Hand-over after the visit to the coating contractor

They run powder lines in three shifts, own their machines and repair them with their own fitters. They want a floor-mounted, explosion-proof six-axis robot that carries two automatic powder guns inside the booth. Plan on 200 a year.

**Work**
- 5 kg at the wrist, guns and bracket included.
- The tool flange reaches 1,300 mm from the waist's axis. The waist turns through at least 300 degrees.
- Strokes of 1 m at 1 m/s, turned round in 0.5 s, all day. The guns return to within 1 mm.

**Booth**
- Explosive atmosphere, IEC 60079 series. IP65.
- Ready to spray within three minutes of switching on.
- They blow the robot off at every colour change. Its own cables and hoses must not catch powder; they fit the gun hoses themselves.

**Fits**
- Four M16 anchors on 290 x 266 mm. The base and its connections stay within 450 x 400 mm.
- No more than 180 kg with guns, for their hoist.
- 220 V, and air at 6 to 8 bar, both from outside the booth.
- Wrist face to ISO 9409-1-40-4-M6, because some lines will change tools.
- The guns sit 118 mm apart. Each weighs about 0.75 kg and has a flat foot with two M5 threads 16 mm apart.

**Repairs**
- One fitter swaps the wrist within an hour.
- If the control runs away, no axis may wreck a main part when it overruns. 

We build coating machines in small series. Our machining centre is too short for anything much over 800 mm, which has to go on the gantry router.

# The design

## What the strokes ask of the joints

The worst pose is the arm stretched level. With estimated link masses, the shoulder holds 9.81 × (27×0.28 + 18×0.72 + 9×1.15 + 2×1.35 + 5×1.68) = 412 N m.

Turning from +1 to -1 m/s in 0.5 s at 1.3 m radius is 3.1 rad/s². The stretched inertia is about 60 kg m² with the rotor, so this adds 185 N m. Over a 1 m stroke the shoulder averages about 430 N m (rms).

The guns' centre of mass lies 0.38 m from the bend axis. If all 5 kg sat there, bend or roll would hold 19 N m.

## Keeping sparks in and powder off

| Choice | Taken | Alternative | Why it loses |
|---|---|---|---|
| Ignition protection | whole arm purged with air | six flameproof motors | two leads each make 12 flame-tight entries, all on moving links; purging needs three cable entries, all in the fixed base |
| Cables | inside, through the first four joints | hose pack outside | it catches powder and must wrap round a 340 degree waist |
| Main drives | hollow reducer, motor beside it | motor on the axis | it fills the centre, where a 30 mm harness must pass |
| Lower arm | on one side | fork round the turret | the second leg stands in front of the turret's service cover |
| Wrist motors | in the wrist | at the elbow, with nested shafts | the wrist could not be tested and swapped together with its motors; these two motors cost the elbow only 10 N m |

Air runs in a pipe to a 2.2 mm nozzle in the wrist and flows back through the hollow links to a valve in the base. The arm holds about 48 l. Two minutes at a proven 150 l/min give 300 l, or 6.2 changes. Motor, brake and encoder power comes on only after that. The encoders' back-up cells stay live, so their circuit must be proved intrinsically safe.

## Reach and drives

The shoulder sits 580 up and 68 forward. The links are 650 and 660, with the forearm's line 70 above the elbow. Stretched, the flange is at 68 + 650 + √(660² + 70²) + 106 = 1,488 mm.

| Axis | Drive | Needs, N m | Rated / peak, N m | Speed, deg/s |
|---|---|---|---|---|
| Waist | 1.5 kW, 81:23 spur pair, cycloidal 32.54:1 | 185 | 455 / 1,200 | 160 |
| Shoulder | the same | 412 held, 597 peak | 455 / 1,200 | 176 |
| Elbow | 750 W, 72:24, cycloidal 36.57:1 | about 121 held | 200 / 500 | 192 |
| Roll | 200 W, belt 48:28, strain wave 50:1 | 19 held | 39 / 98 | 392 |
| Bend | 200 W, belt 1:1, strain wave 80:1 | 19 held | 34 / 74 | 392 |
| Flange | 150 W, belt, mitre gears, strain wave 50:1 | 4 held | 17.6 / 56 | 600 |

The main motor gives 5 × 81/23 × 32.54 × 0.8 = 458 N m, under the reducer's 490. At 176 deg/s it runs at 3,360 rpm, under its 3,500.

The spur pair comes before the reducer, so its play is divided: 0.16 mm at 60.75 mm radius, over 32.54, is 0.12 mm at the flange.

Each cycloidal reducer carries its joint on its own angular contact bearings. At the waist, nine M10 on a 120 circle hold by friction: 9 × 30 kN × 0.15 × 0.06 m = 2,430 N m, twice the peak.

## Links, and how they are made

At 200 a year, patterns and cores suit the large hollow links. Between its two hand holes the lower arm is a closed box. Near the elbow it is about 154 x 84 with 7 mm walls, and 1,200 N m stresses it to only 10 MPa. The shoulder stop's 47 kN × 0.1 m = 4,700 N m is still to be worked out, hand holes included. It is about 870 long, so it goes on the gantry, where both joint seats are cut in one set-up.

| Pieces | Material | Process | What it asks |
|---|---|---|---|
| Base | ductile iron | sand cast, milled | 10 mm walls; its weight loads no joint |
| Waist housing, turret, lower arm, elbow housing, wrist body, forearm | aluminium A356 | sand cast with cores, milled or turned | draft 1.2 degrees, 3 mm stock |
| Turret, elbow and wrist covers | aluminium A356 | sand cast | only joint face, holes and screw seats are cut |
| Arm lids, pads, zero disc | aluminium 6061-T6 | laser cut | flat |
| Base lids and plates, socket panel, motor plates, roll bracket, sleeve shim | mild steel S235 | laser cut, one bent | stock gauges |
| Tilt housing, spline plate, zero marks | aluminium 6061-T6 | milled | open pockets |
| Bearing housing, caps, roll tube, wrist adapter, gun flange | aluminium 6061-T6 | turned | round seats |
| Gun post and bar | aluminium 6061-T6 | sawn bar, milled | stock sections |
| Gears | steel 16MnCr5 | hobbed, case hardened | ground bores |
| Cable tubes, sleeves, shafts, clamp rings, tool flange, wrist collar, seal track, stop pin | steel C45 | turned | seal track hardened and ground |
| Stop dog, retainer, buffer post | steel 42CrMo4 | milled or turned | tempered stock |
| Gaskets, harness bush | rubber NBR | cut from sheet | 2 mm squeezed to 1.6; bush 5 to 4.2 |
| Battery board | FR4 | circuit board | four standoffs |

Servos, reducers, bearings, seals, belts, pulleys, mitre gears, buffers, connectors, purge fittings and guns are bought.

## When the control runs away

**Waist.** A dog meets a steel pin at 171 degrees either way. The drive's peak puts 1,200 / 0.106 = 11.3 kN on it, about 300 MPa at its root, near the yield of soft C45. That is intended: a runaway brings ½ × 60 × 2.79² = 234 J, and the pin bends 23 degrees and absorbs it. At the motor's 3,500 rpm it is 307 J and 30 degrees. It comes out from outside the base, if it is bent by no more than 30. Should the drive push on at its peak, the pin would bend 38, or 50 from 3,500 rpm.

**Shoulder.** The lower arm strikes a polyurethane buffer at either end, 1 degree past its range of 95 back and 130 forward. About 280 J should crush it by 12 mm and peak at 47 kN. At 3,500 rpm it is ½ × 60 × 3.2² = 307 J, and the falling arm adds up to 412 × 0.12 = 49 J: 356 J is more than the buffer's 350, so it must grow. Should the drive push on at its peak, it would add at least 1,200 × 0.12 = 144 J. A lug cast on the turret is to take the force, and no screw; its strength isn't worked out yet.

**Elbow.** A falling forearm meets a buffer at 80.5 degrees. It is sized for the fall's 60 J; a driven runaway has yet to be worked out. Upward there is no stop.

**Where no stop helps.** Before release, a safety monitor independent of the controller must be added, which cuts the motors and drops their brakes before the elbow or a wrist axis overruns, or the forearm meets turret, base or floor. The same monitor must cut the waist's and the shoulder's motors as soon as they leave their range or pass their listed speed, because their stops can't take the drive's push as well; what the drives still push until then is to be tested. The model doesn't have this monitor yet. How far each axis runs on under its brake, and what working range that costs, is still to be worked out and tested.

## Harness

The harness is loose cores in a braided sleeve. A 520 mm loop gives the waist 170 / 0.52 = 327 degrees a metre. A 700 mm coil in the forearm gives the roll 286. The cabinet's two main cables plug in inside the purged base, and a gland plate closes behind them. The purge switches' cable has a gland of its own.

## Assembly and service

1. Waist drive and turret are joined, lowered onto the base and screwed from inside.
2. Shoulder drive, lower arm and elbow housing follow, then the forearm, screwed on through its own bore.
3. The wrist is built on the bench. A union nut, M92 x 1.5, draws it onto the forearm, and a dowel takes the torque.
4. Harness, lids, covers and guns go on last.

To swap a wrist, the fitter opens the elbow cover and one harness clamp, parts four keyed couplers and one air union, loosens the nut and draws the leads out through the roll tube. The encoders' back-up cells are reached through the base's side lid.

## Check against the brief

| Target | Verdict |
|---|---|
| 5 kg, guns included | met by the estimated masses on all axes but the shoulder; its 412 of 455 N m proves nothing until the moving pieces are summed |
| Reach 1,300 mm | met, 1,488 |
| Waist 300 degrees | met, 340 |
| 1 m strokes, 1 m/s, 0.5 s turn | not shown: the shoulder averages 430 N m of its rated 455, on those same masses; if they grow, it needs a bigger drive; heating over three shifts to be tested |
| Return within 1 mm | to be tested; the reducers' own play comes on top of the 0.12, and must be summed out to the guns |
| Explosion-proof, IP65 | designed for; certification and sealing to be tested |
| Ready in three minutes | open: 120 s of proven flow leave 60 s to build it up and start the drives, to be timed |
| No own cable or hose outside | met beyond the base's fixed connections |
| 450 x 400 mm base | met by the metal parts, about 393 x 327 over glands and screw heads; not by the cables: even one of 14 mm takes about 70 mm to bend, and 57 are left, so the glands must be angled |
| Anchors, supplies, wrist face, guns | met: 290 x 266; 220 V, and 5.3 bar needed of 6; four M6 on 40; 118 apart, M5 at 16 |
| 180 kg | met by estimate: 153 kg budgeted, nearer 163 when the pieces are summed; to be weighed |
| Wrist within an hour | to be tested |
| No wreck on overrun | missed in part: the elbow upward and the three wrist axes have no hard stop, and the controller alone keeps the forearm off turret, base and floor; the waist's stop suffices only with its motor cut, which nothing does yet, and from 3,500 rpm the shoulder's buffers are too small even then; all stops are to be tested |
| 200 a year | suits the patterns; the lower arm ties up the gantry, whose hours for it must be worked out |

Other trade-offs: bending the wrist also turns the mitre gears, which the controller must correct. One wrist seal, 57 x 72 x 4, is made to order.

design.py (build123d, millimetres) builds the pieces and their assembly, and ends with product, the parts list, where each made piece names the folder of its shop programs. Its other words: bodies: what moves as one, the first standing still; joins: how the copies of a body hold; joints: a tree, each at 0 in the pose drawn; couples: gears, screws, belts and cables; cables: drawn only; order: each copy with the way it comes from, and how far; show: about six seconds of the product at work; stands: false if it is held, hung or bolted down; mounted: what a wall, door or bench holds; in_place: wound, tied or threaded where it sits; yearly: how many are made in a year; spec: the ratings, loads, sizes and flows of such a product; turn: leaves its place by turning; drives: what moves each axis; tools: tool points with their payload; unit: two parts of one bought reducer or screw. Part 1 of 5:

FILE: design.py
"""Six-axis explosion-proof coating robot with two powder guns."""
import math
from functools import cache
from typing import NamedTuple

from build123d import *


# ---------------------------------------------------------------- axes and pose
SHOULDER_X, SHOULDER_Z = 68, 580
LOWER_ARM, FOREARM_RISE, FOREARM, FLANGE = 650, 70, 660, 106
WAIST_TURN, LEAN, ELBOW_TURN, BEND, TWIST = 31, 17, 24, 27, -3
SHOULDER_RANGE = (-95, 130)  # from upright; at 138, where an overrun ends, the lower arm's end is down at the mounting face
ARM_LINE = [(0, 0, 117), (0, LOWER_ARM, 77)]  # the lower arm's outline
ARM_TAPER = math.degrees(math.asin((ARM_LINE[0][2] - ARM_LINE[1][2]) / LOWER_ARM))

# ---------------------------------------------------------------- shop standards
DRAFT = math.tan(math.radians(1.2))
STOCK = 3  # machining stock on castings
WALL = 7  # aluminium housings
FIT = 0.03  # play of a pilot, taken off the spigot
EDGE_BREAK = 0.3  # on the open edges of the large castings' machined faces; it is cut, but not drawn
JOURNAL_6, JOURNAL_8 = 5.993, 7.992  # g5: the shafts slide into the small bearings by hand, and no force goes through the balls
SEAT_13, SEAT_16 = 12.99, 15.99  # their outer rings are pressed in first; that takes 0.007 at most of their radial play, which is of class MC5 (0.013 to 0.02)
SNUG, SLIP = 0.015, 0.015  # interference of the bend bearings' seats (N7), and play of their sleeves (g5)
FOIL, LID, PLATE, THICK_PLATE = 0.46, 3.04, 4.76, 12.7  # sheet gauges
GASKET, GASKET_GAP = 2, 1.6  # as cut, as squeezed
PITCH = {3: 0.5, 4: 0.7, 5: 0.8, 6: 1, 8: 1.25, 10: 1.5, 12: 1.75, 16: 2}
CORE = {3: 2.5, 4: 3.3, 5: 4.2, 6: 5, 8: 6.8, 10: 8.5, 12: 10.2, 16: 14}
CLEAR = {3: 3.4, 4: 4.5, 5: 5.5, 6: 6.6, 8: 9, 10: 11, 12: 13.5, 16: 18}
POINT = math.tan(math.radians(20)) / 2  # height of a 140 degree drill point, per diameter
CENTRE = [(0, 0)]
UP = (Align.CENTER, Align.CENTER, Align.MIN)
DOWN = (Align.CENTER, Align.CENTER, Align.MAX)


def sin(degrees):
    return math.sin(math.radians(degrees))


def cos(degrees):
    return math.cos(math.radians(degrees))


def circle_of(pcd, count, start=0):
    """Evenly spaced spots on a bolt circle."""
    return [(pcd / 2 * cos(start + 360 * k / count), pcd / 2 * sin(start + 360 * k / count)) for k in range(count)]


def corners_of(x, y):
    return [(x, y), (-x, y), (-x, -y), (x, -y)]


def flipped(spots):
    """The same spots or rounds, seen from the other side."""
    return [(s[0], -s[1], *s[2:]) for s in reversed(spots)]


def frame(origin, x_dir, z_dir):
    return Plane(origin, x_dir, z_dir).location


def top(place, z=0):
    """The face at height z of a frame, looking along its axis."""
    return Plane(place * Pos(0, 0, z))


def under(place, z=0):
    """The face at height z of a frame, looking against its axis."""
    return Plane(place * Pos(0, 0, z) * Rot(180, 0, 0))


HERE = Location()
NEAR = Plane.XZ.location  # x, z as drawn; its axis is -y
FAR = NEAR * Rot(180, 0, 0)  # x and -z as drawn; its axis is +y
AHEAD = Plane.YZ.location  # y, z as drawn; its axis is +x


# ---------------------------------------------------------------- outlines and machined features
def outline(rounds, inset=0.0):
    """A smooth outline of arcs and their tangents, anticlockwise round circles (x, y, r); a negative r is a hollow."""
    rounds = [(Vector(x, y), r - inset) for x, y, r in rounds]
    if len(rounds) == 1:
        return Wire([Edge.make_circle(rounds[0][1], Plane(rounds[0][0]))])
    ways = []
    for (a, ra), (b, rb) in zip(rounds, rounds[1:] + rounds[:1]):
        ways.append(math.degrees(math.atan2((b - a).Y, (b - a).X) - math.acos((ra - rb) / (b - a).length)))
    at = lambda k, way: rounds[k][0] + Vector(cos(way), sin(way)) * rounds[k][1]
    edges = []
    for k, (before, after) in enumerate(zip(ways[-1:] + ways, ways)):
        sweep = (after - before) % 360 if rounds[k][1] > 0 else -((before - after) % 360)
        edges.append(Edge.make_three_point_arc(at(k, before), at(k, before + sweep / 2), at(k, after)))
        edges.append(Edge.make_line(at(k, after), at((k + 1) % len(rounds), after)))
    return Wire(edges)


def oblong(x0, x1, y0, y1, r):
    """Rounds of a rectangle with corners of radius r."""
    return [(x1 - r, y0 + r, r), (x1 - r, y1 - r, r), (x0 + r, y1 - r, r), (x0 + r, y0 + r, r)]


def inset(rounds, by):
    return [(x, y, r - by) for x, y, r in rounds]


def stadium(x0, x1, r, y=0):
    return [(x1, y, r), (x0, y, r)]


def along(rounds, inset, near):
    """Spots on a line inside an outline, each the closest to a place given."""
    line = outline(rounds, inset)
    return [tuple(line.closest_points(Vertex(*p, 0))[0])[:2] for p in near]


def slab(rounds, z0, z1, inset=0.0, place=HERE):
    """An upright solid on an outline."""
    return place * Pos(0, 0, z0) * Solid.extrude(Face(outline(rounds, inset)), (0, 0, z1 - z0))


def lofted(sections, place=HERE, ruled=True):
    """A solid through sections (rounds, inset, z)."""
    return place * Solid.make_loft([Pos(0, 0, z) * outline(rounds, inset) for rounds, inset, z in sections], ruled)


def drafted(rounds, z0, z1, parting, inset=0.0, place=HERE, slope=DRAFT):
    """A solid on an outline that narrows away from the mould's parting."""
    levels = [z0, parting, z1] if z0 < parting < z1 else [z0, z1]
    return lofted([(rounds, inset + slope * abs(z - parting), z) for z in levels], place)


def turned(profile, place=HERE):
    """A solid of revolution from corners (diameter, z); a third number chamfers that corner."""
    return place * Solid.revolve(Face(Wire.make_polygon([(r, 0, z) for r, z in chamfered(profile)])), 360, Axis.Z)


def chamfered(profile):
    """The corners (radius, z) of a turned profile, with its chamfers."""
    points, out = [Vector(p[0] / 2, p[1]) for p in profile], []
    for k, p in enumerate(points):
        if len(profile[k]) > 2:
            out += [p + (q - p).normalized() * profile[k][2] for q in (points[k - 1], points[(k + 1) % len(points)])]
        else:
            out.append(p)
    return [(p.X, p.Y) for p in out]


def rod(d, z0, z1, place=HERE, bore=0):
    return turned([(bore, z0), (d, z0), (d, z1), (bore, z1)], place)


def rounded(solid, radius, z, place=HERE):
    """The solid with its edges at height z rounded."""
    local = place.inverse() * solid
    return place * local.fillet(radius, [e for e in local.edges() if all(abs(e.position_at(t).Z - z) < 1e-4 for t in (0, 0.3, 1))])


def blended(body, *bosses, radius=4):
    """Cast shapes as one, with a cove wherever they meet."""
    for boss in bosses:
        both = (body + boss).solid()
        body = both.fillet(radius, new_edges(body, boss, combined=both))
    return body


class Cut(NamedTuple):
    """A machined feature. It starts on `face`, and goes `depth` into the piece at each of its spots.
    kind: face, pocket (size: rounds); bore, seat (a bore that fits; inner: the boss left standing in it); drill, ream, tap."""

    name: str
    kind: str
    face: Plane
    size: object
    depth: float = 0
    spots: list = CENTRE
    inner: float = 0
    lead: float = 0


def room_of(cut):
    """What one spot of a feature takes away, in its face's coordinates."""
    d, depth, lead, sky = cut.size, cut.depth, cut.lead, 60
    if cut.kind in ("face", "pocket"):
        return slab(d, -depth, sky)
    mouth = [(d, -lead), (d + 2 * lead, 0), (d + 2 * lead, 0.01), (d, 0.01)] if lead else []
    if cut.kind in ("bore", "seat"):
        boss = [(cut.inner, 0.01), (cut.inner - 2 * lead, 0.01), (cut.inner - 2 * lead, 0), (cut.inner, -lead)]
        if cut.inner and lead:
            return turned([(cut.inner, -depth), (d, -depth), (d, sky), (cut.inner, sky), *boss])
        return turned([(cut.inner, -depth), (d, -depth), *mouth, (d, sky), (cut.inner, sky)])
    core, deep = drilled(cut)
    step = [(core, -depth), (d, -depth)] if core != d else []
    return turned([(0, -deep - core * POINT), (core, -deep), *step, *mouth, (d, 4), (0, 4)])


def drilled(cut):
    """Diameter and full depth of the drill that makes or opens a hole."""
    if cut.kind == "tap":
        return CORE[cut.size], cut.depth + 2 * PITCH[cut.size]
    return (round(cut.size - (0.1 if cut.size <= 8 else 0.5), 1), cut.depth + 0.6) if cut.kind == "ream" else (cut.size, cut.depth)


def machine(cuts):
    """Takes the features out of the piece that is being built."""
    for kinds in (("face",), ("pocket", "bore"), ("seat",), ("drill",), ("ream", "tap")):
        rooms = [cut.face.location * Pos(*spot) * room_of(cut) for cut in cuts if cut.kind in kinds for spot in cut.spots]
        if rooms:
            add(rooms, mode=Mode.SUBTRACT)


def xyz(vector):
    return [round(c, 4) for c in vector]


def tapped(face, spots, size, depth, pitch=None, male=False):
    """The thread entries of a bought piece."""
    return [{"male": male, "d": size, "pitch": pitch or PITCH[size], "from": xyz(face.from_local_coords((*s, 0))), "to": xyz(face.from_local_coords((*s, -depth)))} for s in spots]


# ---------------------------------------------------------------- servos and main drives
class Servo(NamedTuple):
    side: int
    length: int
    pilot: int
    pcd: int
    screw: int
    flange: int
    shaft: int
    reach: int
    key: int
    plug: float


SERVO_110 = Servo(side=110, length=170, pilot=95, pcd=130, screw=8, flange=14, shaft=19, reach=35, key=6, plug=64)
SERVO_80 = Servo(side=80, length=128, pilot=70, pcd=90, screw=5, flange=8, shaft=16, reach=30, key=5, plug=47)
SERVO_60 = Servo(side=60, length=97, pilot=50, pcd=70, screw=4, flange=6, shaft=11, reach=30, key=4, plug=30.5)
SERVO_40 = Servo(side=40, length=100, pilot=30, pcd=46, screw=3, flange=5, shaft=8, reach=25, key=3, plug=24)


class Drive(NamedTuple):
    """A hollow cycloidal joint with its spur pair. Heights run from the carrier's face toward the motor."""

    servo: Servo
    flange: int
    body: int
    carrier: int
    nose_z: float
    flange_z: int
    seat_z: int
    back_z: int
    wall_z: int
    motor_z: int
    case_pcd: int
    case_screw: int
    carrier_pcd: int
    carrier_screw: int
    carrier_count: int
    tube: int
    collar: int
    seal: int
    hub: int
    hub_pcd: int
    hub_screw: int
    module: float
    wheel: int
    pinion: int
    ratio: float
    screw_lengths: tuple  # case, carrier, wheel, motor

    @property
    def offset(self):
        return self.module * (self.wheel + self.pinion) / 2

    @property
    def case_holes(self):
        return circle_of(self.case_pcd, 8, 22.5)

    @property
    def carrier_holes(self):
        return circle_of(self.carrier_pcd, self.carrier_count, 180 / self.carrier_count)

    @property
    def dowel(self):
        return [(self.carrier_pcd / 2, 0)]

    @property
    def drain(self):
        return circle_of(self.carrier_pcd, 1, -360 / self.carrier_count)

    @property
    def motor_holes(self):
        return [(self.offset + x, y) for x, y in circle_of(self.servo.pcd, 4, 45)]

    @property
    def plugs(self):
        return [(-0.2 * self.body, side * 0.24 * self.body) for side in (1, -1)]


MAIN = Drive(SERVO_110, flange=222, body=182, carrier=150, nose_z=4, flange_z=22, seat_z=46, back_z=64, wall_z=86, motor_z=104, case_pcd=204, case_screw=10, carrier_pcd=120,
             carrier_screw=10, carrier_count=9, tube=40, collar=60, seal=52, hub=66, hub_pcd=55, hub_screw=5, module=1.5, wheel=81, pinion=23, ratio=32.54, screw_lengths=(40, 35, 16, 25))
SMALL = Drive(SERVO_80, flange=181, body=145, carrier=118, nose_z=1, flange_z=16, seat_z=38, back_z=58, wall_z=77, motor_z=94, case_pcd=166, case_screw=8, carrier_pcd=96,
              carrier_screw=8, carrier_count=8, tube=30, collar=46, seal=40, hub=52, hub_pcd=43, hub_screw=4, module=1.25, wheel=72, pinion=24, ratio=36.57, screw_lengths=(35, 30, 12, 16))
SEAL_WIDTH, COLLAR, DOWEL = 7, 5, 8  # tube seal; half the tube's collar; carrier dowel
OUTPUT_LIP = 2  # the reducer's own oil seal runs on its carrier; with the tube seal, the O-ring and the motor's shaft seal it shuts the grease in
COLLAR_ROOM = 0.25  # over a tube's collar, so that the carrier always seats on its link; flange sealant fills it
# V-rings of type L are 8 wide as fitted, and the lip runs on a machined face. At waist and shoulder they sit at the diameter of the reducer's flange;
# the elbow's sits on the reducer's body, inside the lower arm's well, and runs on the well's floor.
FACE_SEAL_STEP, FACE_SEAL_GAP, FACE_SEAL_SECTION = 5, 3, 6.5
DRAIN, NOTCH = 8, 3  # the grease drain's thread; the width of a zero notch


def case_seat(g, place):
    """Where a reducer's case and its motor sit in a housing."""
    motor = [(g.offset, 0)]
    return [Cut("reducer pilot", "seat", under(place, g.seat_z), g.body + 0.1, g.back_z - g.seat_z, lead=1),
            Cut("gear room floor", "bore", under(place, g.wall_z), g.body - 10),
            Cut("tube seal seat", "seat", under(place, g.wall_z), g.seal, SEAL_WIDTH, lead=0.5),
            Cut("tube clearance", "bore", under(place, g.wall_z), g.tube + 2, g.motor_z - g.wall_z + STOCK + 1),
            Cut("case screws", "tap", under(place, g.seat_z), g.case_screw, 2 * g.case_screw, g.case_holes),
            Cut("motor pilot", "seat", top(place, g.motor_z), g.servo.pilot, 4, motor, lead=0.5),
            Cut("pinion room", "bore", top(place, g.motor_z), g.module * (g.pinion + 2) + 4, g.motor_z - g.back_z - 2, motor),
            Cut("motor screws", "tap", top(place, g.motor_z), g.servo.screw, 1.25 * g.servo.screw + 3, g.motor_holes),
            Cut("grease plugs", "tap", top(place, g.motor_z), 10, g.motor_z - g.wall_z + STOCK + 4, g.plugs)]


def gear_room(g, place, mouth):
    """The core that leaves the gear room, out to its print."""
    return turned([(0, mouth - 30), (g.body - 16, mouth - 30), (g.body - 8, mouth), (g.body - 8, g.wall_z - 8), (g.body - 18, g.wall_z - STOCK), (0, g.wall_z - STOCK)], place)


def carrier_seat(g, place, thickness):
    """Where a reducer's carrier sits on a link's hub. Grease that is pumped in on the motor's side passes the discs and leaves by the drain."""
    return [Cut("tube collar seat", "seat", top(place), g.collar, COLLAR, lead=0.5),
            Cut("cable way", "bore", top(place), g.tube - 2, thickness + STOCK + 1),
            Cut("carrier screws", "drill", top(place), CLEAR[g.carrier_screw], thickness + STOCK + 1, g.carrier_holes),
            Cut("carrier dowel", "ream", top(place), DOWEL, 11, g.dowel, lead=0.4),
            Cut("grease way", "drill", top(place), CORE[DRAIN], thickness - 10, g.drain),
            Cut("grease drain", "tap", under(place, -thickness), DRAIN, 10, flipped(g.drain))]


def earth_point(face):
    """A blind thread, bare of paint, for one ring terminal."""
    return Cut("earth point", "tap", Plane(face), 5, 8.4)


def seal_step(d, face):
    return Cut("face seal step", "seat", face, d + 40, FACE_SEAL_STEP, inner=d, lead=0.5)


def zero_notch(face, root, depth=6):
    """A notch in a rim, on the face's x axis. At an axis's zero one blade lies in the notches of both its links."""
    return Cut("zero notch", "pocket", face, stadium(root + NOTCH / 2, root + 6, NOTCH / 2), depth)


# The elbow's buffer: a polyurethane tube on a steel post, whose foot is sunk in the lower arm. The forearm's 60 J press it with 20 kN: 380 MPa in the post's neck, 48 kN in its screw
BUFFER, BUFFER_BORE, BUFFER_LENGTH, BUFFER_POST, BUFFER_FOOT, BUFFER_SCREW = 50, 26, 40, 61, 44, 12
BUFFER_SUNK, BUFFER_WALL, BUFFER_PAD, BUFFER_RUN_OUT = 2, 19, 100, 200  # the seat's depth; the wall behind it, and the diameters between which that tapers out


def buffer_seat(place, sunk):
    return [Cut("buffer seat", "bore", top(place, sunk), BUFFER_FOOT + 0.1, sunk, lead=0.5), Cut("buffer screw", "tap", top(place), BUFFER_SCREW, 21)]


def buffer_boss(place, sunk):
    """The screw's boss behind a buffer's seat, on a thick pad that leads the post's moment into the hub and the flank."""
    pad, skin = sunk - BUFFER_WALL, sunk - WALL + 1
    return turned([(0, -31), (26, -31), (34, pad), (BUFFER_PAD, pad), (BUFFER_RUN_OUT, skin), (0, skin)], place)


# ---------------------------------------------------------------- base
FOOT, FOOT_FRONT, FOOT_REAR, FOOT_SIDE, LUG, LUG_PAD = 32, 130, -160, 133, 21, 25
ANCHORS = [(x, y) for x in (FOOT_FRONT, FOOT_REAR) for y in (FOOT_SIDE, -FOOT_SIDE)]
SKIRT, DRUM_LOW, DRUM, DRUM_TOP, DRUM_EDGE, RING, RING_TOP = 320, 307, 291, 243, 14, 250, 258
BASE_WALL, WELL, WELL_FLOOR, HUB_Z, HUB, HUB_BOSS = 10, 226, 196, 215, 20, 166
BOX_TOP, SIDE_BOX, SIDE_FACE, REAR_BOX, REAR_FACE = 222, 86, 155, 107, 166
LID_ROWS, LID_LOW, LID_RISE, LID_RIM = 4, 42, 55, 9
SIDE_LID, REAR_LID = 74, 95  # half the distance between the screw columns
FLOOR_LID, FLOOR_HOLE, FLOOR_RECESS, FLOOR_SCREWS = 280, 244, 9, circle_of(262, 10)
# The waist's stop pin goes in from outside, through the drum's far side
STOP_TURN, STOP_Z, STOP_FACE, STOP_PILOT, STOP_FLANGE, STOP_PIN_SCREWS = 135, 207, 141, 42, 72, circle_of(58, 2)
STOP_PORT = Rot(0, 0, STOP_TURN) * AHEAD * Pos(0, STOP_Z, STOP_FACE)
SIDE_PORT = NEAR * Pos(0, 0, SIDE_FACE)
REAR_PORT = frame((-REAR_FACE, 0, 0), (0, -1, 0), (-1, 0, 0))
LID_HIGH = LID_LOW + (LID_ROWS - 1) * LID_RISE
WAIST_HUB = Pos(0, 0, HUB_Z)
BASE_EARTH = under(WAIST_HUB * Rot(0, 0, 160) * Pos(36, 0), -HUB).location


def lid_screws(half):
    return [(half * (2 * i / 3 - 1), LID_LOW + j * LID_RISE) for i in range(4) for j in range(LID_ROWS) if i in (0, 3) or j in (0, LID_ROWS - 1)]


def lid_rounds(half):
    return oblong(-half - LID_RIM, half + LID_RIM, LID_LOW - LID_RIM, LID_HIGH + LID_RIM, 4)


def port_rounds(half):
    return oblong(-half + 12, half - 12, LID_LOW + 12, LID_HIGH - 12, 12)


@cache
def base_body():
    low = -STOCK
    with BuildPart() as body:
        add(drafted(oblong(FOOT_REAR - LUG, FOOT_FRONT + LUG, -FOOT_SIDE - LUG, FOOT_SIDE + LUG, LUG), low, FOOT, low))
        for x, y in ANCHORS:  # squaring pads on the lugs, with their stock
            inward_x, inward_y = x - math.copysign(LUG - 1, x), y - math.copysign(LUG - 1, y)
            add(drafted(oblong(-LUG_PAD - STOCK, LUG_PAD + STOCK, -15, 15, 3), low, FOOT, low, place=Pos(x, inward_y)))
            add(drafted(oblong(-15, 15, -LUG_PAD - STOCK, LUG_PAD + STOCK, 3), low, FOOT, low, place=Pos(inward_x, y)))
        drum = rounded(turned([(0, 20), (DRUM_LOW, 20), (DRUM, DRUM_TOP), (0, DRUM_TOP)]), DRUM_EDGE, DRUM_TOP)
        ring = turned([(0, 230), (RING + 1, 230), (RING - 1, RING_TOP + STOCK), (0, RING_TOP + STOCK)])
        skirt = turned([(0, low), (SKIRT, low), (SKIRT - 2, FOOT - 1), (0, FOOT - 1)])
        boxes = [rounded(drafted(rounds, low, BOX_TOP, BOX_TOP, slope=-DRAFT), 3, BOX_TOP) for rounds in (oblong(-SIDE_BOX, SIDE_BOX, -SIDE_FACE - 2, -60, 8), oblong(-REAR_FACE - 2, -60, -REAR_BOX, REAR_BOX, 8))]
        add(blended(drum, ring, skirt))
        add(boxes)
        fillet([edge for edge in body.edges(Select.NEW) if edge.center().Z > 2 * FOOT], 4)
    return body.part


@cache
def base_cores():
    low, high, roof = DRUM_LOW - 2 * BASE_WALL, DRUM - 2 * BASE_WALL, WELL_FLOOR - BASE_WALL
    with BuildPart() as room:
        add(turned([(0, -40), (FLOOR_HOLE - 8, -40), (FLOOR_HOLE, -STOCK), (FLOOR_HOLE, 22, 2), (low, 22, 5), (high, DRUM_TOP - 12, 4), (WELL + 20, DRUM_TOP - 12, 4),
                    (WELL + 20, roof, 8), (MAIN.carrier + 6, roof), (MAIN.carrier, HUB_Z - HUB - STOCK), (0, HUB_Z - HUB - STOCK)]))
        for box in (oblong(-SIDE_BOX + BASE_WALL, SIDE_BOX - BASE_WALL, -SIDE_FACE + 15, -90, 6), oblong(-REAR_FACE + 15, -85, -REAR_BOX + BASE_WALL, REAR_BOX - BASE_WALL, 6)):
            add(slab(box, FOOT + 2, LID_HIGH - 10) - rod(WELL + 24, roof - 1, DRUM_TOP))
        add(slab([(7, -8, 37), (38, 24, 6), (-38, 24, 6), (-7, -8, 37)], -11, 50, place=STOP_PORT), mode=Mode.SUBTRACT)  # the wall behind and round the stop pin's head
        add(slab([(15, -6, 24), (33, 24, 6), (-33, 24, 6), (-15, -6, 24)], -27, -10, place=STOP_PORT), mode=Mode.SUBTRACT)
        add(rod(STOP_PILOT + 16, -42, -10, STOP_PORT), mode=Mode.SUBTRACT)
        add(slab(port_rounds(SIDE_LID), -22, 10, place=SIDE_PORT) & base_body())
        add(slab(port_rounds(REAR_LID), -22, 10, place=REAR_PORT) & base_body())
    well = turned([(0, HUB_Z + STOCK), (HUB_BOSS, HUB_Z + STOCK), (HUB_BOSS + 6, WELL_FLOOR + 2), (WELL - 7, WELL_FLOOR + 2, 1), (WELL - 5, RING_TOP + STOCK), (WELL - 11, RING_TOP + 30), (0, RING_TOP + 30)])
    return [room.part, well]


def squaring_pads():
    """The foot's eight datum faces, which are set against stops in the cell."""
    for x, y in ANCHORS:
        out_x, out_y = math.copysign(1, x), math.copysign(1, y)
        for at, turn in (((x + out_x * LUG_PAD, y - out_y * (LUG - 1)), 90 - 90 * out_x), ((x - out_x * (LUG - 1), y + out_y * LUG_PAD), 90 * out_y)):
            yield Cut("squaring pad", "pocket", under(Pos(*at) * Rot(0, 0, turn)), oblong(0, 18, -24, 24, 8.5), FOOT + 0.5)


BASE_CUTS = [
    Cut("foot", "face", under(HERE), oblong(-220, 190, -190, 190, 40)),
    *squaring_pads(),
    Cut("bottom plate recess", "bore", under(HERE), FLOOR_LID + 2, FLOOR_RECESS),
    Cut("carrier screw seat", "bore", under(WAIST_HUB, -HUB), MAIN.carrier - 8),
    earth_point(BASE_EARTH),
    Cut("bottom plate screws", "tap", under(HERE, FLOOR_RECESS), 5, 9, FLOOR_SCREWS),
    Cut("ring", "face", top(HERE, RING_TOP), [(0, 0, RING)]),
    Cut("reducer well", "bore", top(HERE, RING_TOP), WELL, RING_TOP - WELL_FLOOR, inner=HUB_BOSS + 12),
    zero_notch(top(Rot(0, 0, STOP_TURN), RING_TOP), RING / 2 - 2),
    Cut("hub", "bore", top(WAIST_HUB), HUB_BOSS + 8),
    *carrier_seat(MAIN, WAIST_HUB, HUB),
    Cut("stop pin face", "bore", top(STOP_PORT), STOP_FLANGE + 2),
    Cut("stop pin seat", "seat", top(STOP_PORT), STOP_PILOT, 34, lead=0.5),
    Cut("stop pin screws", "tap", top(STOP_PORT), 8, 16, STOP_PIN_SCREWS),
    Cut("side lid face", "pocket", top(SIDE_PORT), oblong(-SIDE_BOX - 16, SIDE_BOX + 16, FOOT, BOX_TOP + 16, 9)),
    Cut("side lid screws", "tap", top(SIDE_PORT), 5, 9, lid_screws(SIDE_LID)),
    Cut("rear plate face", "pocket", top(REAR_PORT), oblong(-REAR_BOX - 16, REAR_BOX + 16, FOOT, BOX_TOP + 16, 9)),
    Cut("rear plate screws", "tap", top(REAR_PORT), 5, 9, lid_screws(REAR_LID)),
    Cut("anchor seats", "bore", top(HERE, FOOT), 31, 5, ANCHORS),
    Cut("anchor holes", "bore", top(HERE, FOOT), CLEAR[16], FOOT + 0.5, ANCHORS)]


def make_base():
    with BuildPart() as base:
        add(base_body())
        add(base_cores(), mode=Mode.SUBTRACT)
        machine(BASE_CUTS)
    return base.part


# ---------------------------------------------------------------- waist housing
WAIST_DRIVE = WAIST_HUB * Rot(0, 0, 180)
NECK, TURRET_Z = 243, 303
DECK, DECK_Z, DECK_ROOM = oblong(-150, 114, -121, 121, 42), HUB_Z + MAIN.motor_z, 4  # the deck's edge stays as cast, and has that much room in the turret
DECK_SCREWS = [(x, side * y) for x, y in ((-136, 72), (-100, 107), (76, 107), (100, 86)) for side in (1, -1)]
DECK_DOWELS, DOWEL_PLAY = [(-143, 42), (-60, -114)], 0.02  # a round dowel and a diamond pin, pressed into the deck; the turret slides onto them
DECK_DOWEL_LINE = Pos(*DECK_DOWELS[1]) * Rot(0, 0, math.degrees(math.atan2(DECK_DOWELS[1][1] - DECK_DOWELS[0][1], DECK_DOWELS[1][0] - DECK_DOWELS[0][0])))
CLAMP_HOLES, CLAMP_HEIGHT, CLAMP_BORE_Z, DECK_CLAMP_BORE, CLAMP_BORE = 38, 56, 36, 30, 19  # split cable clamps
DECK_CLAMP = Pos(6, -68, DECK_Z) * Rot(0, 0, 90)


def clamp_holes(x=0):
    return [(x, -CLAMP_HOLES / 2), (x, CLAMP_HOLES / 2)]


@cache
def waist_housing_body():
    low, parting = HUB_Z + MAIN.seat_z - STOCK, TURRET_Z - 2
    with BuildPart() as body:
        add(drafted([(0, 0, NECK / 2)], low, parting, parting))
        add(drafted(DECK, parting, DECK_Z + STOCK, parting))
    return body.part


def waist_housing_cores():
    return [gear_room(MAIN, WAIST_DRIVE, MAIN.seat_z - STOCK)]


WAIST_HOUSING_CUTS = [
    Cut("reducer face", "face", under(WAIST_DRIVE, MAIN.seat_z), [(0, 0, NECK)]),
    seal_step(MAIN.flange, under(WAIST_DRIVE, MAIN.seat_z)),
    zero_notch(under(WAIST_HUB * Rot(0, 0, STOP_TURN), MAIN.seat_z + FACE_SEAL_STEP), NECK / 2 - 2.5),
    Cut("deck", "face", top(HERE, DECK_Z), [(0, 0, NECK)]),
    *case_seat(MAIN, WAIST_DRIVE),
    Cut("turret screw seats", "bore", under(HERE, TURRET_Z), 16, 0, flipped(DECK_SCREWS)),
    Cut("turret screws", "drill", top(HERE, DECK_Z), CLEAR[8], DECK_Z - TURRET_Z + 2, DECK_SCREWS),
    Cut("cable clamp screws", "tap", top(DECK_CLAMP), 6, 11, clamp_holes()),
    Cut("turret dowels", "ream", top(HERE, DECK_Z), DOWEL, 10, DECK_DOWELS, lead=0.4)]


def make_waist_housing():
    with BuildPart() as housing:
        add(waist_housing_body())
        add(waist_housing_cores(), mode=Mode.SUBTRACT)
        machine(WAIST_HOUSING_CUTS)
    return housing.part


# ---------------------------------------------------------------- turret and its cover
TURRET_FRONT, TURRET_REAR, TURRET_SIDE, TURRET_CORNER = 129, -164, 134, 54
BARREL, BACK_ARC, BACK_ARC_Z, THROAT = 124, 310, 406, 150
BARREL_END, SHOULDER_HUB = 122, 150
SHOULDER_DRIVE = frame((SHOULDER_X, SHOULDER_HUB, SHOULDER_Z), (-sin(15), 0, -cos(15)), (0, -1, 0))
TURRET_RIM = Pos(0, -TURRET_SIDE, 331) * Rot(90 - 24, 0, 0)
TURRET_RIM_LINE = [(72, 32, 32), (10, 85, 113), (289, 87, -160), (59, 272, 132), (68, 288, 119), (135, 118, 292), (-30, 100, 131), (-110, 32, 32)]
TURRET_DOME_LINE = [(52, 64, 44), (289, 87, -180), (59, 272, 112), (68, 288, 99), (135, 118, 272), (-90, 64, 44)]
TURRET_CROWN = (85, 400, 185)  # height, radius, place along the rim
TURRET_DOWELS_NEAR = [(-35, 10), (128, 140)]
TURRET_SCREWS_NEAR = [(-140, 44), (-88, 10), (20, 10), (100, 32), (122, 98), (142, 172), (172, 245), (169, 319), (133, 380), (63, 398), (-12, 368), (-78, 312), (-125, 245), (-148, 175), (-153, 108)]
RIM, RIM_DEPTH, COVER_FLANGE, COVER_SEAT, COVER_WALL = 21, 17, 8, 1.6, 4.5
DECK_HOLE, DECK_FLANGE_TOP = oblong(-138, 100, -107, 107, 74), 343
PAD_HOLES, PAD_WIDTH, PAD_BOSS = 82, 30, 6
TURRET_PAD = AHEAD * Pos(0, 336, TURRET_FRONT + PAD_BOSS)
TURRET_MARK = Pos(SHOULDER_X, BARREL_END - 7.5, SHOULDER_Z + BARREL - 4) * Rot(0, 0, 180)
TURRET_EYE = Pos(SHOULDER_X + 20, 62, SHOULDER_Z + BARREL - 7)
EYES = {12: (30, 20.5), 10: (25, 17)}  # collar and thread length of the DIN 580 eye bolts
# The shoulder's stop is a buttressed lug, cast on the turret's far wall, with a solid polyurethane buffer for each end of the range. The lower arm's flanks meet them squarely, 1 degree past the range.
# The stretched arm with 5 kg at full speed brings 280 J, rotor and fall included. That crushes a buffer by 12 (30%, 7 degrees) and peaks at 47 kN, which the lug takes on its face and no screw carries
SHOULDER_BUFFER, SHOULDER_BUFFER_HEIGHT, BUFFER_STUD, BUFFER_STUD_LENGTH = 63, 40, 10, 20
STOP_MARGIN, STOP_LEVER, STOP_Y, STOP_LUG_TOP, STOP_WALL, FLANK_WALL = 1, 100, 186, 220, 18, 16
STOP_LUG = FAR * Pos(SHOULDER_X, -SHOULDER_Z) * Rot(0, 0, 90 + sum(SHOULDER_RANGE) / 2)  # x runs from axis 2 through the middle of the lug
STOP_SPLAY = (SHOULDER_RANGE[1] - SHOULDER_RANGE[0]) / 2 + STOP_MARGIN - 90 - ARM_TAPER
STOP_SEAT = ARM_LINE[0][2] + SHOULDER_BUFFER_HEIGHT
STOP_SIDES = [Rot(0, 0, -side * STOP_SPLAY) * Pos(STOP_SEAT, side * STOP_LEVER) for side in (1, -1)]  # the middle of each buffer's seat, with x into the lug
SHOULDER_BUFFERS = [STOP_LUG * side * Pos(0, 0, STOP_Y) * Rot(0, -90, 0) for side in STOP_SIDES]
STOP_LUG_THICK, STOP_LUG_WING, STOP_RIB, STOP_RIB_AT, STOP_RIB_END = 32, 35, 22, 34, 262
MARK, MARK_HOLES = (26, 14, 6.35), [(-9, 3.5), (9, 3.5)]


def lifting_eye(place, size):
    """The whole collar of the eye bolt bears on its spot face; in use the thread is plugged."""
    collar, thread = EYES[size]
    return [Cut("lifting eye seat", "bore", top(place), collar + 2), Cut("lifting eye", "tap", top(place), size, thread + 1.5)]


def turret_line(y, tuck=0.0):
    """The turret's side outline at y; toward its near and far faces the front and rear are tucked in."""
    front, rear, low = TURRET_FRONT - tuck, TURRET_REAR + tuck, TURRET_Z - 2 * STOCK
    throat_z = SHOULDER_Z - math.sqrt((THROAT + BARREL + 1) ** 2 - (front + THROAT - SHOULDER_X) ** 2)
    return [(front - 12, low - 2, 12), (front + THROAT, throat_z, -THROAT), (SHOULDER_X, SHOULDER_Z, BARREL), (rear + BACK_ARC, BACK_ARC_Z, BACK_ARC), (rear + 12, low - 2, 12)]


def turret_skin(wall=0.0):
    """The turret's outer shape, or the room inside its wall."""
    corner, straight = TURRET_CORNER - wall, TURRET_SIDE - TURRET_CORNER * sin(75)
    parts = [lofted([(turret_line(y), wall + DRAFT * abs(y), y) for y in (-straight, 0, straight)], NEAR)]
    for side in (1, -1):
        steps = [(straight + corner * sin(a), corner * (1 - cos(a))) for a in (0, 15, 30, 45, 60, 75)]
        parts.append(lofted([(turret_line(y, tuck), wall + DRAFT * y, side * y) for y, tuck in steps], NEAR, ruled=False))
    return parts[0].fuse(*parts[1:])


def pad_boss():
    """Rounds of a pad's boss that lies along the pull of its pattern."""
    return [(PAD_HOLES / 2, 0, PAD_WIDTH / 2 + 2), (0, 0, PAD_WIDTH / 2 + 3), (-PAD_HOLES / 2, 0, PAD_WIDTH / 2 + 2), (0, 0, PAD_WIDTH / 2 + 3)]


def stop_lug():
    """A wall behind both buffers, with stock on their seats, and two ribs that run down to the deck's flange."""
    at = lambda k, x, y: tuple((STOP_SIDES[k] * Pos(x, y if k == 0 else -y)).position)[:2]
    r, root = 8, TURRET_SIDE - 2
    front, back, wing = r - STOCK, STOP_LUG_THICK - r, STOP_LUG_WING - r
    nose = (STOP_SEAT + front) / cos(STOP_SPLAY)
    line = [(*at(1, back, wing), r), (*at(0, back, wing), r), (*at(0, front, wing), r), (nose, 0, r), (*at(1, front, wing), r)]
    crest = line[0][0] + r
    with BuildPart() as lug:
        add(rounded(drafted(line, root, STOP_LUG_TOP, root, (root - STOP_LUG_TOP) * DRAFT), 2, STOP_LUG_TOP))
        for y in (STOP_RIB_AT, -STOP_RIB_AT):
            add(lofted([(oblong(crest - 24, end, y - STOP_RIB / 2, y + STOP_RIB / 2, 7), lean, z) for end, lean, z in ((STOP_RIB_END, 0, root), (crest - 3, 2, STOP_LUG_TOP - 4))]))
    return STOP_LUG * lug.part.solid()


@cache
def turret_body():
    low, reach = TURRET_Z - STOCK + 1, 150
    with BuildPart() as body:
        with BuildSketch(Plane.XY.offset(310)):  # the pad's boss, ridged for draft
            ridge = TURRET_FRONT + PAD_BOSS + STOCK
            Polygon((110, -70), (ridge - 70 * DRAFT, -70), (ridge, 0), (ridge - 70 * DRAFT, 70), (110, 70), align=None)
        add(blended(turret_skin(), extrude(amount=60, mode=Mode.PRIVATE) & slab(pad_boss(), -20, 10, place=TURRET_PAD), stop_lug(), radius=3))
        with BuildSketch(Plane.YZ):  # the underside, ridged for draft
            Polygon((-reach, 200), (reach, 200), (reach, low), (0, low - reach * DRAFT), (-reach, low), align=None)
        extrude(amount=300, both=True, mode=Mode.SUBTRACT)
    return body.part


def motor_wall(g, place, reach):
    """The metal round a drive's gear room, with the pad for its motor."""
    half = g.servo.side / 2 + 2
    with BuildPart() as wall:
        add(turned([(0, 0), (2 * reach, 0), (2 * reach, g.back_z + 10), (g.body + 24, g.back_z + 10), (g.body + 10, g.back_z + 17), (g.body + 10, g.motor_z - 2, 3), (0, g.motor_z - 2)], place))
        add(slab(oblong(g.offset - half, g.offset + half, -half, half, 19), g.wall_z, g.motor_z + STOCK - 1, place=place))
        add(rod(g.module * g.pinion + 26, g.back_z, g.wall_z, place * Pos(g.offset, 0)))
        add(rod(g.body - 30, g.wall_z, g.motor_z + STOCK - 1, place))
    return wall.part


def motor_face(g, place):
    half = g.servo.side / 2 + 3
    return [Cut("motor face", "pocket", top(place, g.motor_z), oblong(g.offset - half, g.offset + half, -half, half, 20)),
            Cut("plug face", "bore", top(place, g.motor_z), g.body - 26)]


@cache
def turret_cores():
    with BuildPart() as room:
        add(turret_skin(WALL))
        split(bisect_by=Plane.XY.offset(DECK_FLANGE_TOP))
        split(bisect_by=top(TURRET_RIM, -RIM_DEPTH), keep=Keep.BOTTOM)
        add(motor_wall(MAIN, SHOULDER_DRIVE, BARREL - 2), mode=Mode.SUBTRACT)
        add(turned([(0, 0), (MAIN.flange + 78, 0), (MAIN.flange + 78, 27), (MAIN.flange + 60, 36), (0, 36)], SHOULDER_DRIVE), mode=Mode.SUBTRACT)  # the wall behind the face seal
        add(turned([(0, -33), (30, -33), (30, -16), (44, -9), (44, 10), (0, 10)], TURRET_EYE), mode=Mode.SUBTRACT)
        add(lofted([(oblong(120, 290, -80, 80, 24), lean, TURRET_SIDE - wall) for lean, wall in ((0, WALL - 1), (16, STOP_WALL))], STOP_LUG), mode=Mode.SUBTRACT)  # the wall behind the stop lug
        add(slab(TURRET_RIM_LINE, -RIM_DEPTH - 1, STOCK + 1, RIM, TURRET_RIM))
        add(turret_body().split(top(TURRET_RIM, STOCK)))
        add(slab(DECK_HOLE, DECK_Z - STOCK, DECK_FLANGE_TOP + 1))
        add(slab(DECK, 290, DECK_Z - STOCK, STOCK - DECK_ROOM) & turret_body())
    flange = turned([(0, -14), (MAIN.flange - 9, -14), (MAIN.flange - 4, SHOULDER_HUB - TURRET_SIDE), (MAIN.flange - 4, MAIN.seat_z - STOCK), (0, MAIN.seat_z - STOCK)], SHOULDER_DRIVE)
    return [room.part, flange + gear_room(MAIN, SHOULDER_DRIVE, MAIN.seat_z - STOCK)]


TURRET_SCREWS = along(TURRET_RIM_LINE, RIM / 2, TURRET_SCREWS_NEAR)
TURRET_DOWELS = along(TURRET_RIM_LINE, RIM / 2, TURRET_DOWELS_NEAR)
TURRET_END = under(SHOULDER_DRIVE, SHOULDER_HUB - BARREL_END)
TURRET_CUTS = [
    Cut("underside", "face", under(HERE, TURRET_Z), oblong(-200, 165, -170, 170, 40)),
    Cut("deck recess", "pocket", under(HERE, TURRET_Z), inset(DECK, -DECK_ROOM), DECK_Z - TURRET_Z),
    Cut("deck screws", "tap", under(HERE, DECK_Z), 8, 16, flipped(DECK_SCREWS)),
    Cut("deck dowels", "ream", under(HERE, DECK_Z), DOWEL + DOWEL_PLAY, 11, flipped(DECK_DOWELS), lead=0.4),
    Cut("barrel end", "bore", TURRET_END, MAIN.flange + 50, inner=MAIN.flange - 24),
    *(Cut("buffer seat", "pocket", top(STOP_LUG * side, STOP_LUG_TOP), oblong(-18, 0, -42, 42, 8.5), STOP_LUG_TOP - STOP_Y + SHOULDER_BUFFER / 2 + 1.5) for side in STOP_SIDES),
    *(Cut("buffer stud", "tap", top(place), BUFFER_STUD, BUFFER_STUD_LENGTH + 2.5) for place in SHOULDER_BUFFERS),
    Cut("reducer flange room", "bore", TURRET_END, MAIN.flange + 2, MAIN.seat_z - SHOULDER_HUB + BARREL_END, lead=0.5),
    *motor_face(MAIN, SHOULDER_DRIVE),
    *case_seat(MAIN, SHOULDER_DRIVE),
    Cut("cover face", "face", top(TURRET_RIM), oblong(-200, 230, -30, 440, 40)),
    Cut("cover screws", "tap", top(TURRET_RIM), 6, 12, TURRET_SCREWS),
    Cut("cover dowels", "ream", top(TURRET_RIM), 6, 10, TURRET_DOWELS, lead=0.3),
    Cut("pad face", "pocket", top(TURRET_PAD), stadium(-PAD_HOLES / 2, PAD_HOLES / 2, PAD_WIDTH / 2 + 8)),
    Cut("pad screws", "tap", top(TURRET_PAD), 5, 9, [(-PAD_HOLES / 2, 0), (PAD_HOLES / 2, 0)]),
    Cut("zero mark flat", "pocket", top(TURRET_MARK), oblong(-32, 32, -14, 8, 4)),
    Cut("zero mark screws", "tap", top(TURRET_MARK), 3, 4.5, MARK_HOLES),
    *lifting_eye(TURRET_EYE, 12)]


def make_turret():
    with BuildPart() as turret:
        add(turret_body())
        add(turret_cores(), mode=Mode.SUBTRACT)
        machine(TURRET_CUTS)
    return turret.part


def dome(rounds, crown, across, edge, slope, wall=0.0):
    """A cover's bulge: drafted walls on an outline, under a crown that is curved along x or y (`across` is the other), with a round edge."""
    height, radius, place = crown
    barrel = Pos(0, place, height - radius) * Rot(0, 90, 0) if across == "x" else Pos(place, 0, height - radius) * Rot(90, 0, 0)
    blank = lofted([(rounds, wall + slope * (z - COVER_FLANGE), z) for z in (-20, height + 10)])
    solid = (blank & rod(2 * (radius - wall), -500, 500, barrel)).solid()
    return solid.fillet(edge - wall, solid.faces().sort_by(Axis.Z)[-1].edges())


def foot_of_dome(cover):
    flange = next(face for face in cover.faces() if face.inner_wires() and abs(face.center().Z - COVER_FLANGE) < 1e-3)
    return flange.inner_wires()[0].edges()


@cache
def turret_cover_body():
    with BuildPart() as body:
        add(dome(TURRET_DOME_LINE, TURRET_CROWN, "x", 28, 0.09))
        split(bisect_by=Plane.XY)
        add(drafted(TURRET_RIM_LINE, -STOCK, COVER_FLANGE, -STOCK))
        fillet(foot_of_dome(body.part), 2.5)
    return body.part


def turret_cover_room():
    return dome(TURRET_DOME_LINE, TURRET_CROWN, "x", 28, 0.09, COVER_WALL)


def cover_cuts(screws, size, dowels, dowel):
    return [Cut("joint face", "face", under(HERE), oblong(-300, 300, -460, 200, 40)),
            Cut("dowels", "drill", under(HERE), dowel + 0.2, COVER_FLANGE + 1, flipped(dowels), lead=0.4),
            Cut("screw holes", "drill", under(HERE), CLEAR[size], COVER_FLANGE + 1, flipped(screws)),
            Cut("screw seats", "bore", top(HERE, COVER_FLANGE), 2 * size + 1, COVER_SEAT, screws)]


TURRET_COVER_CUTS = cover_cuts(TURRET_SCREWS, 6, TURRET_DOWELS, 6)


def make_turret_cover():
    with BuildPart() as cover:
        add(turret_cover_body())
        add(turret_cover_room(), mode=Mode.SUBTRACT)
        machine(TURRET_COVER_CUTS)
    return cover.part


# ---------------------------------------------------------------- lower arm, drawn upright from the shoulder's axis
ARM_NEAR, ARM_FAR, ARM_EDGE, ARM_PARTING, BOSS_FAR = 149, 233, 10, 221, 236
SHOULDER_BOSS, ELBOW_END, ELBOW_GAP, ELBOW_HUB = 123, 110, 1.5, 148
ELBOW_BOSS = 98.5
ARM_HUB, ARM_LID_FLANGE = 18, 15
ARM_PADS, ARM_PIN_Z = [188, 322.5, 457], 138
SHOULDER_SEAT = frame((0, SHOULDER_HUB, 0), (0, 0, -1), (0, -1, 0))
ELBOW_SEAT = frame((0, ELBOW_HUB, LOWER_ARM), (0, 0, 1), (0, -1, 0))
ARM_EARTH = under(SHOULDER_SEAT, -ARM_HUB).location * Rot(0, 0, 80) * Pos(80, 0) * Rot(0, 0, 180)
ELBOW_BUFFER_AT, ELBOW_BUFFER_TURN, ELBOW_NOTCH_TURN = 128, -68, -150  # about the elbow's axis
ELBOW_BUFFER = NEAR * Pos(0, LOWER_ARM, -ARM_NEAR - BUFFER_SUNK) * Rot(0, 0, ELBOW_BUFFER_TURN) * Pos(ELBOW_BUFFER_AT, 0)
CARRIER_PAD = 0.5  # how far each carrier's seat stands above the floor of its well
# Each end of the arm: its drive, the carrier's seat, the boss, where the boss ends, the opening under its lid, the lid's screws and the cable clamp's place.
ARM_ENDS = [(MAIN, SHOULDER_SEAT, SHOULDER_BOSS, BARREL_END + FACE_SEAL_STEP + FACE_SEAL_GAP, 188, circle_of(208, 10), -78),
            (SMALL, ELBOW_SEAT, ELBOW_BOSS, ELBOW_END + ELBOW_GAP, 152, circle_of(170, 8, 22.5), -61)]


@cache
def lower_arm_body():
    with BuildPart() as body:
        bar = drafted(ARM_LINE, -ARM_FAR, -ARM_NEAR, -ARM_PARTING, place=NEAR)
        ends = [rounded(drafted([(0, 0, boss)], (y := seat.position.Y) - BOSS_FAR - STOCK, y - end + STOCK, y - ARM_PARTING, place=seat), 5, y - BOSS_FAR - STOCK, seat) for _, seat, boss, end, *_ in ARM_ENDS]
        pads = [drafted(rounds, -ARM_NEAR - 2, -ARM_NEAR + PAD_BOSS + 2, -ARM_NEAR - 2, place=NEAR, slope=0.2)
                for rounds in (*(stadium(-PAD_HOLES / 2, PAD_HOLES / 2, PAD_WIDTH / 2 + 3.5, z) for z in ARM_PADS), [(0, ARM_PIN_Z - 2, 18)])]
        add(blended(blended(rounded(rounded(bar, ARM_EDGE, -ARM_NEAR, NEAR), ARM_EDGE, -ARM_FAR, NEAR), *ends, radius=5), *pads[:-1], radius=3))
        add(pads[-1])
    return body.part


@cache
def lower_arm_cores():
    wells = []
    with BuildPart() as room:
        bar = drafted(ARM_LINE, -ARM_FAR + WALL, -ARM_NEAR - WALL, -ARM_PARTING, WALL, NEAR)
        add(rounded(bar, 4, -ARM_NEAR - WALL, NEAR))
        for z in (*ARM_PADS, ARM_PIN_Z):  # ribs behind the pads
            add(lofted([(oblong(-130, 130, z - 14, z + 14, 8), inset, -ARM_NEAR - y) for inset, y in ((0, WALL - 1), (6, WALL + 5))], NEAR), mode=Mode.SUBTRACT)
        for side in (1, -1):  # thick flanks where the shoulder's buffers strike
            flank = Rot(0, -side * ARM_TAPER, 0) * Pos(side * ARM_LINE[0][2], (ARM_NEAR + ARM_FAR) / 2, STOP_LEVER) * Rot(0, -side * 90, 0)
            add(lofted([(oblong(-half, half, -60, 60, 4), 0, wall) for half, wall in ((85, WALL - 1), (45, FLANK_WALL))], flank), mode=Mode.SUBTRACT)
        add(buffer_boss(ELBOW_BUFFER, BUFFER_SUNK), mode=Mode.SUBTRACT)
        for g, seat, boss, end, opening, *_ in ARM_ENDS:
            y = seat.position.Y
            floor, roof, far = -ARM_HUB - 2, y - BOSS_FAR + ARM_LID_FLANGE, y - BOSS_FAR - STOCK
            add(rod(2 * boss - 6, floor, 10, seat), mode=Mode.SUBTRACT)
            add(rod(2 * boss - 6, far, roof, seat), mode=Mode.SUBTRACT)
            add(turned([(0, far - 30), (opening - 6, far - 30), (opening, far), (opening, roof), (2 * (boss - WALL - 1), roof, 3), (2 * (boss - WALL - 2), floor, 4), (0, floor)], seat))
            mouth = y - end + STOCK
            wells.append(turned([(0, STOCK), (g.flange - 2, STOCK), (g.flange, mouth), (g.flange - 5, mouth + 25), (0, mouth + 25)], seat))
    return [room.part, *wells]


LOWER_ARM_CUTS = [
    *(cut for g, seat, boss, end, opening, screws, clamp in ARM_ENDS for cut in (
        Cut("boss end", "bore", top(seat, seat.position.Y - end), 2 * boss + 3),
        Cut("reducer well", "bore", top(seat, seat.position.Y - end), g.flange + 4, seat.position.Y - end + CARRIER_PAD, inner=g.carrier - 6),
        Cut("carrier seat", "bore", top(seat), g.carrier - 2),
        *carrier_seat(g, seat, ARM_HUB),
        Cut("lid face", "bore", under(seat, seat.position.Y - BOSS_FAR), 2 * boss + 6),
        Cut("lid screws", "tap", under(seat, seat.position.Y - BOSS_FAR), 5, 9, screws),
        Cut("hub face", "bore", under(seat, -ARM_HUB), opening - 2),
        Cut("cable clamp screws", "tap", under(seat, -ARM_HUB), 6, 11, clamp_holes(clamp)))),
    *(Cut("pad face", "pocket", top(NEAR, PAD_BOSS - ARM_NEAR), stadium(-PAD_HOLES / 2, PAD_HOLES / 2, PAD_WIDTH / 2 + 6, z)) for z in ARM_PADS),
    Cut("pad screws", "tap", top(NEAR, PAD_BOSS - ARM_NEAR), 5, 9, [(x, z) for z in ARM_PADS for x in (-PAD_HOLES / 2, PAD_HOLES / 2)]),
    earth_point(ARM_EARTH),
    *buffer_seat(ELBOW_BUFFER, BUFFER_SUNK),
    zero_notch(top(NEAR * Rot(0, 0, 90), -ARM_ENDS[0][3]), SHOULDER_BOSS - 3.5),
    zero_notch(top(NEAR * Pos(0, LOWER_ARM) * Rot(0, 0, ELBOW_NOTCH_TURN), -ARM_ENDS[1][3]), ELBOW_BOSS - 4),
    Cut("zero disc seat", "bore", top(NEAR, PAD_BOSS - ARM_NEAR), 36, 0, [(0, ARM_PIN_Z - 1)]),
    Cut("zero disc screw", "tap", top(NEAR, PAD_BOSS - ARM_NEAR), 5, 9, [(0, ARM_PIN_Z)])]


def make_lower_arm():
    with BuildPart() as arm:
        add(lower_arm_body())
        add(lower_arm_cores(), mode=Mode.SUBTRACT)
        machine(LOWER_ARM_CUTS)
    return arm.part


# ---------------------------------------------------------------- elbow housing and its cover, drawn with the forearm along x
ELBOW_REAR, ELBOW_BARREL, ELBOW_FAR, ELBOW_EDGE = 96, 93, 82, 14
ELBOW_LINE = [(0, 0, ELBOW_REAR), (150, -128, -100), (196, 10, 36), (192, 105, 40)]

NOSE, NOSE_END, ROLL_SEAT, ROLL_SEAL = 151, 278, 266, (125, 140, 7)
ELBOW_DRIVE = frame((0, ELBOW_HUB, 0), (cos(20), 0, sin(20)), (0, -1, 0))
ELBOW_RIM = Pos(0, -16, 0) * Rot(0, 0, -15) * NEAR
ELBOW_RIM_LINE = [(-3, 0, ELBOW_REAR), (155, -129, -102), (203, 11, 35.5), (199, 104, 39.5)]
ELBOW_DOME_LINE = [(-3, 0, ELBOW_REAR - 17), (155, -129, -119), (187, 25, 33), (184, 87, 36)]
ELBOW_CROWN = (78, 380, 45)
ELBOW_RIM_WIDTH = 17
ELBOW_SCREWS = along(ELBOW_RIM_LINE, ELBOW_RIM_WIDTH / 2, [(-70, 56), (-14, 86), (55, 104), (121, 119), (192, 134), (230, 88), (230, 37), (214, -14), (145, -20), (75, -50), (0, -87), (-68, -58), (-90, 0)])
ELBOW_DOWELS = along(ELBOW_RIM_LINE, ELBOW_RIM_WIDTH / 2, [(28, 97), (222, 122)])
ROLL = AHEAD * Pos(0, FOREARM_RISE)  # heights in this frame run along the forearm from the elbow
ROOF_SLOPE = math.degrees(math.atan2(ELBOW_LINE[3][1], ELBOW_LINE[3][0]) - math.asin((ELBOW_REAR - ELBOW_LINE[3][2]) / math.hypot(*ELBOW_LINE[3][:2])))
ROOF = Rot(0, -ROOF_SLOPE, 0) * Pos(0, 0, ELBOW_REAR - 2)
ROOF_PADS, ROOF_PAD_Y, SMALL_PAD_HOLES, SMALL_PAD_WIDTH = [76, 164], 28, 58, 22
ROOF_EYE, ROOF_PLUG = ROOF * Pos(205, -30, -0.5), (0, 84)
ELBOW_STOP = 80.5  # where the falling forearm's lug meets the buffer
ELBOW_LUG, ELBOW_LUG_TOP = FAR * Rot(0, 0, -ELBOW_BUFFER_TURN - ELBOW_STOP - math.degrees(math.asin(BUFFER / 2 / ELBOW_BUFFER_AT))), 108
NOSE_PLUG = Pos(246, 0, FOREARM_RISE + NOSE / 2 - 2)
NOSE_MARK = NEAR * Pos(NOSE_END - 7.5, FOREARM_RISE, NOSE / 2 - 2.5) * Rot(0, 0, 90)
ROLL_UNIT = dict(flange=115, thick=9, pcd=102, body=90, depth=27.5, out=21, length=55.5, bore=29, shaft=35, face=76, out_pcd=57, hub=42, hub_pcd=35.5)  # hollow strain wave unit, size 25
ROLL_SCREWS = circle_of(ROLL_UNIT["pcd"], 12, 15)
BRACKET_PAD, BRACKET_PAD_LINE = NEAR * Pos(0, 0, -60), oblong(137, 203, 50, 107, 9)
BRACKET_SCREWS, ELBOW_CLAMP = [(184, 66), (184, 94)], (148, 79)
MOUTH_CLAMP = ELBOW_DRIVE * Pos(0, 45, SMALL.motor_z)  # grips all that comes out of the elbow's tube, before any plug


@cache
def elbow_body():
    near, end = 88, NOSE_END + STOCK
    with BuildPart() as body:
        shell = rounded(drafted(ELBOW_LINE, -ELBOW_FAR, near, 0, place=NEAR), ELBOW_EDGE, -ELBOW_FAR, NEAR)
        nose = turned([(0, 180), (NOSE - 6, 180), (NOSE, 205), (NOSE, end - 1), (0, end + 1)], ROLL)
        add(blended(blended(shell, nose, radius=8), drafted([(0, 0, ELBOW_BARREL)], -ELBOW_END - STOCK, -40, -40, place=NEAR)))
        add(drafted(oblong(80, 144, -20, 2, 5), ELBOW_FAR - 3, ELBOW_LUG_TOP, ELBOW_FAR - 3, place=ELBOW_LUG))
    return body.part


@cache
def elbow_cores():
    with BuildPart() as room:
        add(rounded(drafted(ELBOW_LINE, -ELBOW_FAR + WALL, 88, 0, WALL, NEAR), ELBOW_EDGE - WALL, -ELBOW_FAR + WALL, NEAR))
        split(bisect_by=top(ELBOW_RIM, -14), keep=Keep.BOTTOM)
        add(motor_wall(SMALL, ELBOW_DRIVE, ELBOW_BARREL - 2), mode=Mode.SUBTRACT)
        add(slab(inset(BRACKET_PAD_LINE, 2), -20, 2, place=BRACKET_PAD), mode=Mode.SUBTRACT)
        add(slab(oblong(-10, 10, -5, 27, 4), -5, STOCK - 1, place=MOUTH_CLAMP), mode=Mode.SUBTRACT)
        for x in ROOF_PADS:  # ribs under the pads
            add(slab(oblong(x - 8, x + 8, -14, 90, 6), -14, 0, place=ROOF), mode=Mode.SUBTRACT)
        add(turned([(0, -26), (22, -26), (24, -12), (38, -7), (38, -1), (0, -1)], ROOF_EYE), mode=Mode.SUBTRACT)
        add(slab(ELBOW_RIM_LINE, -15, STOCK + 1, ELBOW_RIM_WIDTH, ELBOW_RIM))
        add(elbow_body().split(top(ELBOW_RIM, STOCK)) & slab(oblong(-120, 236, -120, 170, 1), 0, 100, place=NEAR * Pos(0, 0, -10)))
        add(turned([(0, 200), (124, 200), (124, ROLL_SEAT - 17, 4), (0, ROLL_SEAT - 17)], ROLL * Pos(0, -5)))
        add(turned([(0, ROLL_SEAT - 18), (ROLL_UNIT["body"] - 6, ROLL_SEAT - 18), (ROLL_UNIT["body"] - 6, NOSE_END + 35), (0, NOSE_END + 37)], ROLL))
    return [room.part, gear_room(SMALL, ELBOW_DRIVE, SMALL.seat_z - STOCK)]


ROOF_PAD_SCREWS = [(x, ROOF_PAD_Y + side * SMALL_PAD_HOLES / 2) for x in ROOF_PADS for side in (-1, 1)]
